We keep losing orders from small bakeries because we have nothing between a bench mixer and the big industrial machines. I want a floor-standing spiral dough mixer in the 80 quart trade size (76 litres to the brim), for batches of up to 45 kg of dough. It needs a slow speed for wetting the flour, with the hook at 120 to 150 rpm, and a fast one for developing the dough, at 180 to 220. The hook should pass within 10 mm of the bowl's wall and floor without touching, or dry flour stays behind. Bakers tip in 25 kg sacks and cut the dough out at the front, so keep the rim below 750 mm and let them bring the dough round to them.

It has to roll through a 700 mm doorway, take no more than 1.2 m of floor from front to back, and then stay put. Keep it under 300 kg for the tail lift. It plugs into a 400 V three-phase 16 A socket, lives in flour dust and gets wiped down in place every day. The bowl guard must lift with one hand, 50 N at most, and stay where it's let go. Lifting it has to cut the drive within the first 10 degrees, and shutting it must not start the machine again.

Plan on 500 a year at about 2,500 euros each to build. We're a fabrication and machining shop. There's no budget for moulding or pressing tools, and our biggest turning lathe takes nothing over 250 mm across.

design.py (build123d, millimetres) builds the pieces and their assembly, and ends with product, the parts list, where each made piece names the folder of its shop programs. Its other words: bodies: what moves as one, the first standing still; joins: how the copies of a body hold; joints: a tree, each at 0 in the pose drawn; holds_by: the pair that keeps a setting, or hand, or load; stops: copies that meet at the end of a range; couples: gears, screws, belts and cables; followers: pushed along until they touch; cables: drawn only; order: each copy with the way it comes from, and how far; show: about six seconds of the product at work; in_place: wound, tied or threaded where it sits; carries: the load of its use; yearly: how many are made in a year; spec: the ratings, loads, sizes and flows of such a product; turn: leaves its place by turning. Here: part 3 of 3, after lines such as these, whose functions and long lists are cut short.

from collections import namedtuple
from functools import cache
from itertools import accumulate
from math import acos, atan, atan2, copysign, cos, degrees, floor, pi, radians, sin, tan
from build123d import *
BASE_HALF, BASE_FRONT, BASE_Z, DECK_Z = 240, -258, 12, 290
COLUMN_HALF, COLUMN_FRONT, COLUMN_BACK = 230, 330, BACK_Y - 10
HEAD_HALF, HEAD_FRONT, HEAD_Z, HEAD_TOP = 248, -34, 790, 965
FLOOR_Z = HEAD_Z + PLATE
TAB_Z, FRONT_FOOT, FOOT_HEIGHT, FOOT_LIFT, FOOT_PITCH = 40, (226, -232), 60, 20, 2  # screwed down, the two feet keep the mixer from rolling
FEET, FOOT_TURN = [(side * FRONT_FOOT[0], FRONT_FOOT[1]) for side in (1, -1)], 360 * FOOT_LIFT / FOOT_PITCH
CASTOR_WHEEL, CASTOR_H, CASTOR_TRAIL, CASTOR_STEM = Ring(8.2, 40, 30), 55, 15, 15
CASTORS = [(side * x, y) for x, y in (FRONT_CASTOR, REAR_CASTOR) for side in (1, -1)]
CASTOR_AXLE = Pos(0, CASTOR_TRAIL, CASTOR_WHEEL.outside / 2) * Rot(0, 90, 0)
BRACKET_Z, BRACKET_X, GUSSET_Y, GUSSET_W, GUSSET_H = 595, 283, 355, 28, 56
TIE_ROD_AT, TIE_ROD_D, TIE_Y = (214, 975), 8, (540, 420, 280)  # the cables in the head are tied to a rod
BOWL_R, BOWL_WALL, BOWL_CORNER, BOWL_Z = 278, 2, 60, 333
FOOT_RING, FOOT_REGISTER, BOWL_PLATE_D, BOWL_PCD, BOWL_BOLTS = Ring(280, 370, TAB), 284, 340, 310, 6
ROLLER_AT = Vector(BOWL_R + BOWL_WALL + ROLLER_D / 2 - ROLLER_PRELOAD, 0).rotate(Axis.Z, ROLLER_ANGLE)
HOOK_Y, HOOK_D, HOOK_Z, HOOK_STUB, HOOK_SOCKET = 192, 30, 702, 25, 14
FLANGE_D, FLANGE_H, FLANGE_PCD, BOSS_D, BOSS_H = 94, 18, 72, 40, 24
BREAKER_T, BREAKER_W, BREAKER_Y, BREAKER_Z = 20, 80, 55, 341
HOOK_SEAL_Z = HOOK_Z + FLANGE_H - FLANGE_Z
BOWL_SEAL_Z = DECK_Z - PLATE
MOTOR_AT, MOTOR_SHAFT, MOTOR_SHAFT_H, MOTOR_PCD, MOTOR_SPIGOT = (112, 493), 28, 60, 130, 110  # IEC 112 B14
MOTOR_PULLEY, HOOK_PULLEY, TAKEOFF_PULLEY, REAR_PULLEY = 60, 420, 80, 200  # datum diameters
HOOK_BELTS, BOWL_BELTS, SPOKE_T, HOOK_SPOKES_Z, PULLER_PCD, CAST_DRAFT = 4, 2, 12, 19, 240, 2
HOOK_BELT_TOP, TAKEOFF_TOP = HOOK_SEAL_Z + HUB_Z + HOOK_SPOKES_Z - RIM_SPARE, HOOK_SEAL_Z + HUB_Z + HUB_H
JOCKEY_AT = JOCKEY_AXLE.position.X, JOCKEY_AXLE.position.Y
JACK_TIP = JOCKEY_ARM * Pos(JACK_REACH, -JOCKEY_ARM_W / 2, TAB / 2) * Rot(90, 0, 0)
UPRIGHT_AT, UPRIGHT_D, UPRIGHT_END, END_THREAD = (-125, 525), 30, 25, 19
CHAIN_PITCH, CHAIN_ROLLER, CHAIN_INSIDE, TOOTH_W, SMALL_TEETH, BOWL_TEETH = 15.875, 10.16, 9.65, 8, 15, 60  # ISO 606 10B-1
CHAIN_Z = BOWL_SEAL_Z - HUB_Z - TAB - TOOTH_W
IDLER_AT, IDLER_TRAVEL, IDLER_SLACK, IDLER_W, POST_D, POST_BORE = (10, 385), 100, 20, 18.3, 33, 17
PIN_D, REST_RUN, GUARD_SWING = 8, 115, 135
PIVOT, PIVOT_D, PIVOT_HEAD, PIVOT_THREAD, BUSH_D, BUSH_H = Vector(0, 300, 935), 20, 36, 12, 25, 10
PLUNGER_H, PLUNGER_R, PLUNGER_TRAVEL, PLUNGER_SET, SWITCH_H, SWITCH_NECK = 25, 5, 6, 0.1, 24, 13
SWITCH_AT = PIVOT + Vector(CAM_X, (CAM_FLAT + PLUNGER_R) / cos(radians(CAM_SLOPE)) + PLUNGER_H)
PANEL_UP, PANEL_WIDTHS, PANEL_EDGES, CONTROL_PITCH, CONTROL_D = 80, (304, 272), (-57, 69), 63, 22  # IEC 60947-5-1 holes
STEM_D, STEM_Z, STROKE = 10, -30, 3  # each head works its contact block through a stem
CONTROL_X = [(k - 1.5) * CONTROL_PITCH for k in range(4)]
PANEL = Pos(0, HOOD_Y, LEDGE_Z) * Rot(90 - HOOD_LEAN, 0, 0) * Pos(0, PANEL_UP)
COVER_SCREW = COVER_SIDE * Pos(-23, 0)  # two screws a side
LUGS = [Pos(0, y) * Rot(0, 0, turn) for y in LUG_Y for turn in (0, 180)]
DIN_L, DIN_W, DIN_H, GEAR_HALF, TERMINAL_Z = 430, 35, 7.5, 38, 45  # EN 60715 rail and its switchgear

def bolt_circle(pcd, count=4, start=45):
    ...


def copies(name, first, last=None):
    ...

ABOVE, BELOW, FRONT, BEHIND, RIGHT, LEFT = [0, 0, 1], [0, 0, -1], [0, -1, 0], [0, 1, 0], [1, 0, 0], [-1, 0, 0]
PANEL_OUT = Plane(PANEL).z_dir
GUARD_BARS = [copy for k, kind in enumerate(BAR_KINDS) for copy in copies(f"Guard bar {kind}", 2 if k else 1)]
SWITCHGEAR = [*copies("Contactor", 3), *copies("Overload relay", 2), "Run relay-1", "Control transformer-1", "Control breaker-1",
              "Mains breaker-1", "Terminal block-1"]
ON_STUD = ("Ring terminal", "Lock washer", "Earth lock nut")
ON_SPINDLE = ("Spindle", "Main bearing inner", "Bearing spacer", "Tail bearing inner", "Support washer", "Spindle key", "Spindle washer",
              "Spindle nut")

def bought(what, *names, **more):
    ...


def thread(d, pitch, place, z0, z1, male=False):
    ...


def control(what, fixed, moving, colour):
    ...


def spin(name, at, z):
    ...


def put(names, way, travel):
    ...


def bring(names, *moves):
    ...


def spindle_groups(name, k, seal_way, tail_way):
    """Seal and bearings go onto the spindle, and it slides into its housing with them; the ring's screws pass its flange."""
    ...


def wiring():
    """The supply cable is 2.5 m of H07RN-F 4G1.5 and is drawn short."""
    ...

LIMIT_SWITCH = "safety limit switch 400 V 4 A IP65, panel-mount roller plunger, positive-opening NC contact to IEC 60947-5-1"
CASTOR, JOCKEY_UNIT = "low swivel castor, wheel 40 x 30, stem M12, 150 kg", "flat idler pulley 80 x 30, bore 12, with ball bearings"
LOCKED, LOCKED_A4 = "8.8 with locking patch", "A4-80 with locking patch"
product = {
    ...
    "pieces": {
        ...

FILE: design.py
        **bought("radial shaft seal 50 x 72 x 8 NBR", "Shaft seal", finish="black rubber", material="rubber NBR"),
        **bought("support washer DIN 988 32 x 45 x 2.5", "Support washer", finish="steel", material="steel"),
        **bought("parallel key DIN 6885 A 10 x 8 x 63", "Spindle key", finish="steel", material="steel C45"),
        **bought("parallel key DIN 6885 A 8 x 7 x 32", "Key", finish="steel", material="steel C45"),
        **bought("banded V-belt 4 x XPZ 1500", "Hook belt", finish="black rubber", material="rubber CR"),
        **bought("V-belt XPZ 1202", "Takeoff belt", finish="black rubber", material="rubber CR"),
        **bought(JOCKEY_UNIT, "Jockey pulley", finish="zinc steel", material="steel", grams=300),
        **bought(JOCKEY_UNIT, "Jockey hub", finish="steel", material="steel"),
        **bought("roller chain 10B-1, 108 links", "Chain", finish="blackened steel", material="steel", grams=1600),
        **bought("idler sprocket 10B-1, 15 teeth, with ball bearing", "Idler sprocket", "Idler ring", finish="blackened steel", material="steel"),
        **bought("levelling foot M16 with rubber pad 40", "Levelling foot", finish="zinc steel", material="steel",
                 threads=[thread(16, FOOT_PITCH, Pos(), 14, FOOT_HEIGHT, True)]),
        **bought("levelling foot M16 with rubber pad 40", "Foot pad", finish="black rubber", material="rubber NBR"),

        **bought(CASTOR, "Castor fork", finish="zinc steel", material="steel",
                 threads=[thread(12, 1.75, Pos(), CASTOR_H, CASTOR_H + CASTOR_STEM, True)]),
        **bought(CASTOR, "Castor wheel", finish="black plastic", material="PA6"),
        **bought("push-on edge trim, EPDM sponge U-profile 6 x 13", "Edge trim", finish="black rubber", material="foam"),
        **control("selector switch head 22 mm, three positions with detents", "Selector switch", "Selector knob", "black"),
        **control("push button head 22 mm, green, spring return", "Start switch", "Start button", "#0b6b45"),
        **control("push button head 22 mm, yellow, spring return", "Inch switch", "Inch button", "#e0c010"),
        **control("emergency stop button head 22 mm, mushroom 40, twist release", "Stop switch", "Stop button", "#ee2428"),
        **bought("switch contact block 1 NO + 1 NC 500 V 6 A with fixing collar", "Contact block", finish="black plastic", material="PA6-GF30 V0",
                 grams=35,
                 threads=[thread(CONTROL_D, 1, Pos(), 0, -20)]),
        **bought("switch contact block 2 NO 500 V 6 A with fixing collar", "Selector block", finish="black plastic", material="PA6-GF30 V0",
                 grams=35, threads=[thread(CONTROL_D, 1, Pos(), 0, -20)]),
        **bought("panel nut M12 x 1", "Switch nut", finish="nickel steel", material="steel", threads=[thread(12, 1, Pos(), 0, 2)]),
        **bought(LIMIT_SWITCH, "Limit switch", finish="black plastic", material="bakelite", grams=40,
                 threads=[thread(12, 1, Pos(), 0, SWITCH_NECK, True)]),
        **bought(LIMIT_SWITCH, "Switch plunger", finish="steel", material="steel"),
        **bought("contactor 3-pole 400 V 12 A, coil 24 V AC, auxiliary contacts 1 NO + 1 NC", "Contactor", finish="dark grey plastic",
                 material="PA6-GF30 V0", grams=330),
        **bought("thermal overload relay 400 V 5.5 to 8 A, self-resetting", "Overload relay", finish="dark grey plastic",
                 material="PA6-GF30 V0", grams=200),
        **bought("control relay 2 NO 400 V 6 A, coil 24 V AC, in its rail socket", "Run relay", finish="dark grey plastic",
                 material="PA6-GF30 V0", grams=70),
        **bought("safety transformer 400 V to 24 V 100 VA, short-circuit-proof by its own fuse, for DIN rail", "Control transformer",
                 finish="grey plastic", material="PA6-GF30 V0", grams=1800),
        **bought("circuit breaker 2-pole 400 V 2 A", "Control breaker", finish="white plastic", material="PA6-GF30 V0", grams=220),
        **bought("circuit breaker 3-pole 400 V 10 A, curve D", "Mains breaker", finish="white plastic", material="PA6-GF30 V0", grams=330),
        **bought("earth terminal block, six ways of 4 mm2", "Terminal block", finish="green plastic", material="PA6 V0", grams=25),
        **bought(f"DIN rail 35 x 7.5, {DIN_L} long", "DIN rail", finish="zinc steel", material="steel"),
        **bought("cable gland M20 with strain relief", "Cable gland", finish="black plastic", material="PA6",
                 threads=[thread(20, 1.5, Pos(), 0, -12, True)]),
        **bought("lock nut M20 x 1.5", "Gland nut", finish="black plastic", material="PA6", threads=[thread(20, 1.5, Pos(), 0, 6)]),
        **bought("rubber end grommet for conduit 25", "Grommet", finish="black rubber", material="rubber EPDM"),
        **bought("mains plug IEC 60309 3P+E 400 V 16 A", "Mains plug", finish="red plastic", material="PA6", grams=150),
        **bought("cable tie 4.8 x 120", "Cable tie", finish="black plastic", material="PA6", flexible=True),
        **bought("crimp ring terminal M6, 1.5 mm2", "Ring terminal", finish="zinc steel", material="copper"),
        **bought("serrated lock washer DIN 6798 A 6.4", "Lock washer", finish="zinc steel", material="spring steel"),
        **bought("flanged compression limiter M6, 8 x 3", "Cover sleeve", finish="stainless steel", material="stainless steel"),
        **bought("weld stud ISO 13918 PT M6 x 16", "Panel earth stud", finish="aluminium", material="aluminium",
                 threads=[thread(6, 1, Pos(), 0, 16, True)]),
        **bought("disc spring DIN 2093 C 31.5", "Disc spring", finish="blackened steel", material="spring steel", flexible=True),
        **bought("ORING 125x6", "Deck seal", material="rubber EPDM"),
        **bought("ISO7089 M10", "Washer"), **bought("ISO7089 M12", "Axle washer", finish="stainless steel"),
        **bought("ISO7089 M12", "Jockey washer"), **bought("ISO7089 M16", "Idler washer"), **bought("ISO7089 M24", "Spindle washer"),
        **bought("ISO4017 M6x20", "Earth stud"), **bought("ISO4017 M16x180 8.8", "Idler bolt"),
        **bought(f"ISO4017 M8x20 {LOCKED}", "Motor bolt"), **bought(f"ISO4017 M10x80 {LOCKED}", "Tension screw"),
        **bought(f"ISO4017 M12x35 {LOCKED}", "Jockey arm bolt"), **bought(f"ISO4017 M12x50 {LOCKED}", "Jockey bolt"),
        **bought(f"ISO4017 M10x55 {LOCKED}", "Jack screw"),
        **bought(f"ISO4017 M10x20 {LOCKED}", "Bowl bolt", "Sprocket bolt"), **bought(f"ISO4017 M10x35 {LOCKED}", "Motor end screw"),
        **bought(f"ISO4017 M10x25 {LOCKED}", "Housing bolt", "Plate bolt", "Clamp bolt", "Upper unit bolt", "Lower unit bolt", "End screw"),
        **bought(f"ISO4017 M10x25 {LOCKED_A4}", "Mount bolt", finish="stainless steel"),
        **bought(f"ISO4762 M10x35 {LOCKED_A4}", "Hook screw", finish="stainless steel"),
        **bought("ISO10642 M6x20 with locking patch", "Ring screw", finish="stainless steel"),
        **bought("ISO7380 M8x16 with locking patch", "Arm screw", finish="stainless steel"),
        **bought("ISO7380 M6x12 with locking patch", "Cover screw", "Tray screw", "Bottom screw", "Shield screw", finish="stainless steel"),
        **bought("ISO7045 M4x6 with locking patch", "Rear screw", finish="stainless steel"), **bought("ISO4026 M6x8 with locking patch", "Set screw"),
        **bought("ISO7045 M5x12", "Panel screw", "Rail screw", finish="stainless steel"),
        **bought("ISO4032 M6", "Earth nut"), **bought("ISO4035 M16", "Foot nut"),
        **bought("ISO7040 M5", "Panel nut", "Rail nut"), **bought("ISO7040 M6", "Earth lock nut"), **bought("ISO10511 M16x1.5", "Pivot nut"),
        **bought("ISO7040 M12", "Axle nut"), **bought("ISO10511 M16", "Idler nut"), **bought("ISO10511 M24x1.5", "Spindle nut"),
    },
    "bodies": {
        "frame": ["Base wall-1"],
        "motor": ["Motor shaft-1", "Key-1", "Motor pulley-1", "End cap-1", "Motor end screw-1"],
        "hook": [*[f"{name}-1" for name in ON_SPINDLE], "Hook pulley-1", "Takeoff pulley-1", "Hook-1", "Hook flange-1", *copies("Hook screw", 4)],
        "upright": ["Upright shaft-1", "Rear pulley-1", "Small sprocket-1", *copies("Bearing insert", 2), *copies("Set screw", 2),
                    *copies("Key", 2, 3), *copies("End cap", 2, 3), *copies("End screw", 2)],
        "bowl": [*[f"{name}-2" for name in ON_SPINDLE], "Sprocket hub-1", "Bowl sprocket-1", *copies("Sprocket bolt", 4), "Bowl plate-1",
                 *copies("Plate bolt", 4), "Bowl foot-1", "Bowl-1", *copies("Bowl bolt", BOWL_BOLTS)],
        "idler": ["Idler sprocket-1"], "jockey": ["Jockey pulley-1"],
        "right roller": ["Roller-1", "Roller tyre-1"], "left roller": ["Roller-2", "Roller tyre-2"],
        **{f"foot {k}": [f"Levelling foot-{k}", f"Foot pad-{k}", f"Foot nut-{k}"] for k in (1, 2)},
        **{f"castor {k}": [f"Castor wheel-{k}"] for k in (1, 2, 3, 4)},
        "guard": ["Top rail-1", "Lower rail-1", "Guard arch-1", *GUARD_BARS, *copies("Disc spring", 4),
                  *[copy for name in ("Guard arm", "Guard stay", "Arm screw", "Guard pivot", "Guard cam", "Pivot nut") for copy in copies(name, 2)]],
        "plunger": ["Switch plunger-1"], "selector": ["Selector knob-1"], "start": ["Start button-1"], "inch": ["Inch button-1"],
        "stop": ["Stop button-1"],
    },
    "joins": [
        # MIG welds on the frame, ground flush where they show
        *[[copy, "Base wall-1", "weld"] for copy in ("Base back-1", "Deck-1", "Front bar-1", "Rear bar-1", *copies("Foot tab", 2))],
        *[[copy, "Column-1", "weld"] for copy in ("Deck-1", "Head floor-1", *copies("Roller bracket", 2), *copies("Gusset", 2))],
        *[[copy, "Head wall-1", "weld"] for copy in ("Head floor-1", "Head back-1", *copies("Cover lug", 4), *copies("Cam stop", 2))],
        ["Base back-1", "Deck-1", "weld"], ["Head back-1", "Head floor-1", "weld"], ["Jack block-1", "Motor plate-1", "weld"],
        *[[f"Gusset-{k}", f"Roller bracket-{k}", "weld"] for k in (1, 2)],
        *[[f"Nip guard-{k}", f"Roller bracket-{k}", "weld"] for k in (1, 2)], *[["Tie rod-1", f"Cover lug-{k}", "weld"] for k in (1, 3)],
        ["Switch bracket-1", "Head wall-1", "weld"], *[[copy, "Head floor-1", "weld"] for copy in ("Conduit-1", "Jockey post-1", "Jack post-1")],
        *[["Draw lug-1", copy, "weld"] for copy in ("Head floor-1", "Head back-1")],
        # TIG welds on the stainless pieces; the rest pins are welded from inside with 309L and masked for painting
        *[[pin, "Head wall-1", "weld"] for pin in copies("Rest pin", 2)], *[[arm, "Top rail-1", "weld"] for arm in copies("Guard arm", 2)],
        *[[stay, rail, "weld"] for stay in copies("Guard stay", 2) for rail in ("Top rail-1", "Lower rail-1")],
        ["Bowl foot-1", "Bowl-1", "weld"], ["Hook-1", "Hook flange-1", "weld"], ["Breaker bar-1", "Breaker mount-1", "weld"],
        ["Lower rail-1", "Top rail-1", "weld"], ["Guard arch-1", "Lower rail-1", "weld"],
        *[[bar, rail, "weld"] for k, bar in enumerate(GUARD_BARS) for rail in ("Top rail-1", "Guard arch-1" if k < 5 else "Lower rail-1")],
        # Stud weld, before painting
        ["Panel earth stud-1", "Control plate-1", "weld"],
        # Pressed, tied and clipped
        ["Hook-1", "Hook flange-1", "press"], *[[f"Roller tyre-{k}", f"Roller-{k}", "press"] for k in (1, 2)],
        *[[f"{end} bearing inner-{k}", f"Spindle-{k}", "press"] for end in ("Main", "Tail") for k in (1, 2)],
        *[[f"Shaft seal-{k}", f"Seal ring-{k}", "press"] for k in (1, 2)],
        *[[bush, "Head wall-1", "press"] for bush in copies("Pivot bush", 2)],
        *[[grommet, "Conduit-1", "press"] for grommet in copies("Grommet", 2)],
        ["Deck seal-1", "Seal ring-2", "press"],  # the O-ring is held by its 21% squeeze between seal ring and deck
        *[[tie, "Tie rod-1", "tie"] for tie in copies("Cable tie", len(TIE_Y))],
        *[[unit, "DIN rail-1", "snap"] for unit in SWITCHGEAR],
    ],
    # Motor plate, jockey arm, idler, roller axles and limit switch are set with a spanner and locked, and have no joints
    "joints": [
        spin("motor", MOTOR_AT, FLOOR_Z), spin("hook", (0, HOOK_Y), HOOK_SEAL_Z), spin("upright", UPRIGHT_AT, FLOOR_Z),
        spin("bowl", (0, 0), BOWL_SEAL_Z),
        spin("idler", IDLER_AT, CHAIN_Z), spin("right roller", (ROLLER_AT.X, ROLLER_AT.Y), BRACKET_Z),
        spin("left roller", (-ROLLER_AT.X, ROLLER_AT.Y), BRACKET_Z), spin("jockey", JOCKEY_AT, TAKEOFF_TOP),
        *[{"name": f"foot {k}", "type": "screw", "on": "frame", "moves": f"foot {k}", "at": [*at, TAB_Z], "axis": BELOW, "pitch": FOOT_PITCH,
           "range": [0, FOOT_TURN]} for k, at in enumerate(FEET, 1)],
        *[{"name": f"castor {k}", "type": "hinge", "on": "frame", "moves": f"castor {k}", "at": (Pos(at) * CASTOR_AXLE).position, "axis": RIGHT}
          for k, at in enumerate(CASTORS, 1)],
        {"name": "guard", "type": "hinge", "on": "frame", "moves": "guard", "at": PIVOT, "axis": LEFT, "range": [0, GUARD_SWING],
         "holds_by": ["Friction washer-1", "Guard cam-1"]},
        {"name": "plunger", "type": "slide", "on": "frame", "moves": "plunger", "at": SWITCH_AT, "axis": FRONT,
         "range": [PLUNGER_SET - PLUNGER_TRAVEL, PLUNGER_SET]},
        {"name": "selector", "type": "hinge", "on": "frame", "moves": "selector", "at": (PANEL * Pos(CONTROL_X[0], 0)).position, "axis": -PANEL_OUT,
         "range": [-45, 45]},
        *[{"name": name, "type": "slide", "on": "frame", "moves": name, "at": (PANEL * Pos(x, 0)).position, "axis": -PANEL_OUT, "range": [0, STROKE]}
          for name, x in zip(("start", "inch"), CONTROL_X[1:])],
        {"name": "stop", "type": "turn-slide", "on": "frame", "moves": "stop", "at": (PANEL * Pos(CONTROL_X[3], 0)).position, "axis": -PANEL_OUT,
         "range": {"slide": [0, STROKE], "turn": [0, 30]}},
    ],
    "stops": [{"joint": "guard", "at": 0, "between": ["Top rail-1", "Rest pin-1"]},
              {"joint": "guard", "at": GUARD_SWING, "between": ["Guard cam-1", "Cam stop-1"]}],
    "couples": [
        {"follows": "hook", "drive": "motor", "between": ["Hook pulley-1", "Motor pulley-1"], "belt": "Hook belt-1",
         "ratio": MOTOR_PULLEY / HOOK_PULLEY},
        {"follows": "upright", "drive": "hook", "between": ["Rear pulley-1", "Takeoff pulley-1"], "belt": "Takeoff belt-1"},
        {"follows": "jockey", "drive": "hook", "between": ["Jockey pulley-1", "Takeoff pulley-1"], "belt": "Takeoff belt-1", "crossed": True},
        {"follows": "bowl", "drive": "upright", "between": ["Bowl sprocket-1", "Small sprocket-1"], "belt": "Chain-1",
         "ratio": SMALL_TEETH / BOWL_TEETH},
        {"follows": "idler", "drive": "upright", "between": ["Idler sprocket-1", "Small sprocket-1"], "belt": "Chain-1", "ratio": 1},
        # The rollers only idle: the bowl's wall drags them round
        {"follows": "right roller", "drive": "bowl", "between": ["Roller tyre-1", "Bowl-1"], "friction": True},
        {"follows": "left roller", "drive": "bowl", "between": ["Roller tyre-2", "Bowl-1"], "friction": True},
    ],
    "followers": [{"joint": "plunger", "between": ["Switch plunger-1", "Guard cam-1"], "toward": 1}],
    "cables": wiring(),
    "order": [
        {"put": ["Base wall-1"]}, put("Base back-1", BEHIND, 20), put("Deck-1", ABOVE, 20), put(["Front bar-1", "Rear bar-1"], BELOW, 50),
        put(copies("Foot tab", 2), FRONT, 80), put("Column-1", ABOVE, 20), put(copies("Roller bracket", 2), FRONT, 650),
        put(copies("Gusset", 2), ABOVE, 210),
        put("Head floor-1", ABOVE, 20), put(["Draw lug-1", "Jockey post-1", "Jack post-1"], ABOVE, 20),
        put("Head wall-1", ABOVE, 20), put("Head back-1", BEHIND, 20),
        put([*copies("Cover lug", 4), *copies("Cam stop", 2), "Switch bracket-1", "Conduit-1"], ABOVE, 100), put("Tie rod-1", ABOVE, 40),
        put(["Rest pin-1", "Nip guard-1"], RIGHT, 150), put(["Rest pin-2", "Nip guard-2"], LEFT, 150),

        # The frame is painted here. The rollers go on loose and are set once the bowl is in
        *[put([f"Castor fork-{k}", f"Castor wheel-{k}"], BELOW, 70) for k in (1, 2, 3, 4)],
        *[step for k in (1, 2) for step in (
            {"group": f"foot {k}", "steps": [{"put": [f"Levelling foot-{k}", f"Foot pad-{k}"]}, put(f"Foot nut-{k}", ABOVE, 60)]},
            put(f"@foot {k}", BELOW, 90), {"group": f"roller {k}", "steps": [{"put": [f"Roller-{k}"]}, put(f"Roller tyre-{k}", ABOVE, 30)]},
            put(f"Axle washer-{k}", ABOVE, 40), put(f"@roller {k}", ABOVE, 40))],
        put(copies("Roller axle", 2), ABOVE, 70), put(copies("Axle washer", 3, 4), BELOW, 30), put(copies("Axle nut", 2), BELOW, 30),

        *spindle_groups("bowl", 2, ABOVE, BELOW), put("@bowl spindle", BELOW, 330), put(copies("Housing bolt", 5, 8), BELOW, 300),
        put("Deck seal-1", ABOVE, 50), bring("Bowl plate-1", [0, 0, 10], [0, -450, 0]), put(copies("Plate bolt", 4), ABOVE, 40),
        {"group": "bowl", "steps": [{"put": ["Bowl-1"]}, put("Bowl foot-1", BELOW, 20)]},
        bring("@bowl", [0, 0, 15], [0, -600, 0]),
        *[bring(f"Bowl bolt-{k}", [0, 0, -12], p.position) for k, p in enumerate(bolt_circle(BOWL_PCD, BOWL_BOLTS, 0), 1)],
        *spindle_groups("hook", 1, BELOW, ABOVE), put("@hook spindle", ABOVE, 300), put(copies("Housing bolt", 4), ABOVE, 220),

        bring(["Flange bearing-2", "Bearing insert-2"], [0, -20, -20], [0, 0, -270]), put(copies("Lower unit bolt", 4), BELOW, 300),
        put(["Flange bearing-1", "Bearing insert-1"], ABOVE, 210), put(copies("Upper unit bolt", 4), ABOVE, 220),
        put("Upright shaft-1", ABOVE, 860), put("Set screw-1", BEHIND, 20), put("Set screw-2", FRONT, 20),
        bring("Key-2", [10, 0, 0], [0, 0, -200]), bring("Key-3", [10, 0, 0], [0, 0, 120]), put("Small sprocket-1", BELOW, 200),
        put("End cap-3", BELOW, 160), put("End screw-2", BELOW, 180),
        {"group": "sprocket", "steps": [{"put": ["Sprocket hub-1"]}, put("Bowl sprocket-1", BELOW, 80), put(copies("Sprocket bolt", 4), BELOW, 90)]},
        put("@sprocket", BELOW, 180), put("Spindle washer-2", BELOW, 100), put("Spindle nut-2", BELOW, 100),
        put("Idler post-1", BELOW, 290), put(["Idler sprocket-1", "Idler ring-1"], BELOW, 170), put("Idler bolt-1", BELOW, 330),
        put("Idler washer-1", ABOVE, 50), put("Idler nut-1", ABOVE, 50), {"put": ["Chain-1"], "in_place": "opened"},

        {"group": "motor plate", "steps": [{"put": ["Motor plate-1"]}, put("Jack block-1", ABOVE, 20)]},
        bring("@motor plate", [0, 0, 10], [-30, 0, 0], [0, 0, 210]), put("Washer-5", BEHIND, 20), put("Tension screw-1", BEHIND, 90),
        *[bring(copies(name, 4), [0, 0, 30], [-10, 0, 0], [0, 0, 190]) for name in ("Washer", "Clamp bolt")],
        bring(["Motor-1", "Motor shaft-1"], [0, 0, -90], [-35, 0, 0], [0, 300, 0]), put(copies("Motor bolt", 4), ABOVE, 220),
        put("Key-1", RIGHT, 20), put(["Motor pulley-1", "Hook pulley-1", "Rear pulley-1"], ABOVE, 210), put("Takeoff pulley-1", ABOVE, 100),
        put(["Spindle washer-1", *copies("End cap", 2)], ABOVE, 130), put(["Spindle nut-1", "Motor end screw-1", "End screw-1"], ABOVE, 160),
        put("Jack screw-1", Plane(JACK_TIP).z_dir, 40), put("Jockey arm-1", ABOVE, 120), put(["Jockey hub-1", "Jockey pulley-1"], ABOVE, 110),
        put(copies("Jockey washer", 2), ABOVE, 110), put(["Jockey arm bolt-1", "Jockey bolt-1"], ABOVE, 140),
        # The endless belts are laid over their pulleys slack and then tensioned
        {"put": ["Hook belt-1", *copies("Takeoff belt", BOWL_BELTS)], "in_place": "wound"},

        {"group": "hook", "steps": [{"put": ["Hook flange-1"]}, put("Hook-1", BELOW, 20)]},
        bring("@hook", [0, 0, -3.5], [0, -330, 0], [0, 0, 700]),
        *[bring(f"Hook screw-{k}", [0, 0, -36], [copysign(60, p.position.X), 0, 0], [0, -330, 0], [0, 0, 400])
          for k, p in enumerate(bolt_circle(FLANGE_PCD), 1)],
        {"group": "breaker", "steps": [{"put": ["Breaker mount-1"]}, put("Breaker bar-1", BELOW, 20)]},
        bring("@breaker", [0, -170, 0], [0, 0, 700]), put(copies("Mount bolt", 4), BELOW, 40),
        put("Side shield-1", RIGHT, 120), put("Side shield-2", LEFT, 120),
        *[bring(copies("Shield screw", first, first + 2), [0, 0, -30], [x, 0, 0], [0, -400, 0]) for first, x in ((1, -40), (4, 40))],

        # The pivots' nuts and the switch are set last, with the guard on
        {"group": "guard switch", "steps": [{"put": ["Limit switch-1", "Switch plunger-1"]}, put("Switch nut-2", FRONT, 20)]},
        bring("@guard switch", [0, 30, 0], [0, 0, 120]), bring("Switch nut-1", [0, -30, 0], [0, 0, 120]),
        *[step for k, out, inward in ((1, RIGHT, LEFT), (2, LEFT, RIGHT)) for step in (
            put(f"Pivot bush-{k}", out, 20), put(f"Friction washer-{k}", ABOVE, 100), put(f"Guard cam-{k}", ABOVE, 100),
            put(f"Guard pivot-{k}", out, 90), *[put(f"Disc spring-{n}", inward, 30) for n in (k, k + 2)], put(f"Pivot nut-{k}", inward, 30))],
        {"group": "guard", "steps": [
            {"put": ["Top rail-1"]}, put(copies("Guard arm", 2), ABOVE, 40), put("Lower rail-1", BELOW, 40), put("Guard stay-1", RIGHT, 40),
            put("Guard stay-2", LEFT, 40), put("Guard arch-1", ABOVE, 300), put(GUARD_BARS, [0, -0.5, 1], 300)]},
        put("@guard", FRONT, 650), put("Arm screw-1", RIGHT, 40), put("Arm screw-2", LEFT, 40),

        put("Grommet-1", BELOW, 30), put("Grommet-2", ABOVE, 30), put(["Cable gland-1", "Earth stud-1"], BEHIND, 30),
        put(["Gland nut-1", "Earth nut-1"], FRONT, 25), *[put(f"{name}-1", FRONT, 25) for name in ON_STUD],
        {"group": "switchgear", "steps": [
            {"put": ["Switchgear tray-1"]}, put("DIN rail-1", ABOVE, 20), put(copies("Rail screw", 2), ABOVE, 30),
            put(copies("Rail nut", 2), BELOW, 20),
            put(SWITCHGEAR, ABOVE, 30)]},
        put("@switchgear", ABOVE, 20), put(copies("Tray screw", 2), ABOVE, 110), put("Mains plug-1", RIGHT, 60),
        {"put": copies("Cable tie", len(TIE_Y)), "in_place": "tied"},
        {"group": "panel", "steps": [{"put": ["Control plate-1"]}, put("Panel earth stud-1", -PANEL_OUT, 20), put("Earth nut-2", -PANEL_OUT, 20)]},
        {"group": "cover", "steps": [
            {"put": ["Top cover-1"]}, put("Edge trim-1", BELOW, 20), put("@panel", PANEL_OUT, 150),
            *[put(f"{name}-2", -PANEL_OUT, 20) for name in ON_STUD],
            put(copies("Panel screw", 4), PANEL_OUT, 20), put(copies("Panel nut", 4), -PANEL_OUT, 20),
            put(["Selector switch-1", "Selector knob-1"], PANEL_OUT, 40),
            *[put([f"{name} switch-1", f"{name} button-1"], PANEL_OUT, 40) for name in ("Start", "Inch", "Stop")],
            put(["Selector block-1", *copies("Contact block", 3)], -PANEL_OUT, 40)]},
        put("@cover", ABOVE, 150),
        *[put([f"Cover {name}-{k}", f"Cover {name}-{k + 2}"], Plane(LUGS[k - 1] * COVER_SCREW).z_dir, 20)
          for name in ("sleeve", "screw") for k in (1, 2)],
        put("Rear cover-1", BEHIND, 40), put(copies("Rear screw", 6), BEHIND, 40), put("Bottom plate-1", BELOW, 50),
        put(copies("Bottom screw", 4), BELOW, 60),
    ],

    "show": [{"move": {"guard": GUARD_SWING, "foot 1": FOOT_TURN, "foot 2": FOOT_TURN}, "seconds": 1},
             {"move": {"guard": 0}, "seconds": 1}, {"move": {"selector": -45}, "seconds": 0.3},
             {"move": {"start": STROKE}, "seconds": 0.15}, {"move": {"start": 0}, "seconds": 0.15},
             {"move": {"motor": 4 * 360 * HOOK_PULLEY / MOTOR_PULLEY}, "seconds": 3.5, "steady": True},
             {"move": {"stop.slide": STROKE}, "seconds": 0.2}],
    "carries": [{"on": ["Bowl-1"], "newtons": 520}],
    "spec": {
        "volts": 400, "watts": 3000, "ip": 21,
        "size": [559, 889, 1092], "grams": 245000,
        # Kneading 53 kg at 40 W a kg takes 100 N m at the hook, and the bowl 15 more; the motor is rated in high speed, its weaker
        "work": [{"drive": "motor", "by": "motor", "out": "hook", "newtons": 115000, "rated": 20500}],
        # The motor's rated torque at the hook in low speed, before friction; the dough's drag and push, which are estimates; a hand on the guard
        "loads": [{"joint": "hook", "newton_metres": 150}, {"joint": "bowl", "newton_metres": 150},
                  {"on": "Hook-1", "newtons": 800, "way": RIGHT, "at": [0, HOOK_Y, BOWL_Z + 120]},
                  {"on": "Breaker bar-1", "newtons": 800, "way": RIGHT, "at": [0, BREAKER_Y, BOWL_Z + 120]},
                  {"joint": "guard", "newtons": 100}],
        # The motor's cooling air, between the rear cover's 8 mm slots
        "flows": [{"of": "air", "bar": 0, "in": [46, COLUMN_BACK - 10, DECK_Z + 120], "out": [46, COLUMN_BACK - 10, HEAD_Z - 120], "bore": 8}],
    },
}
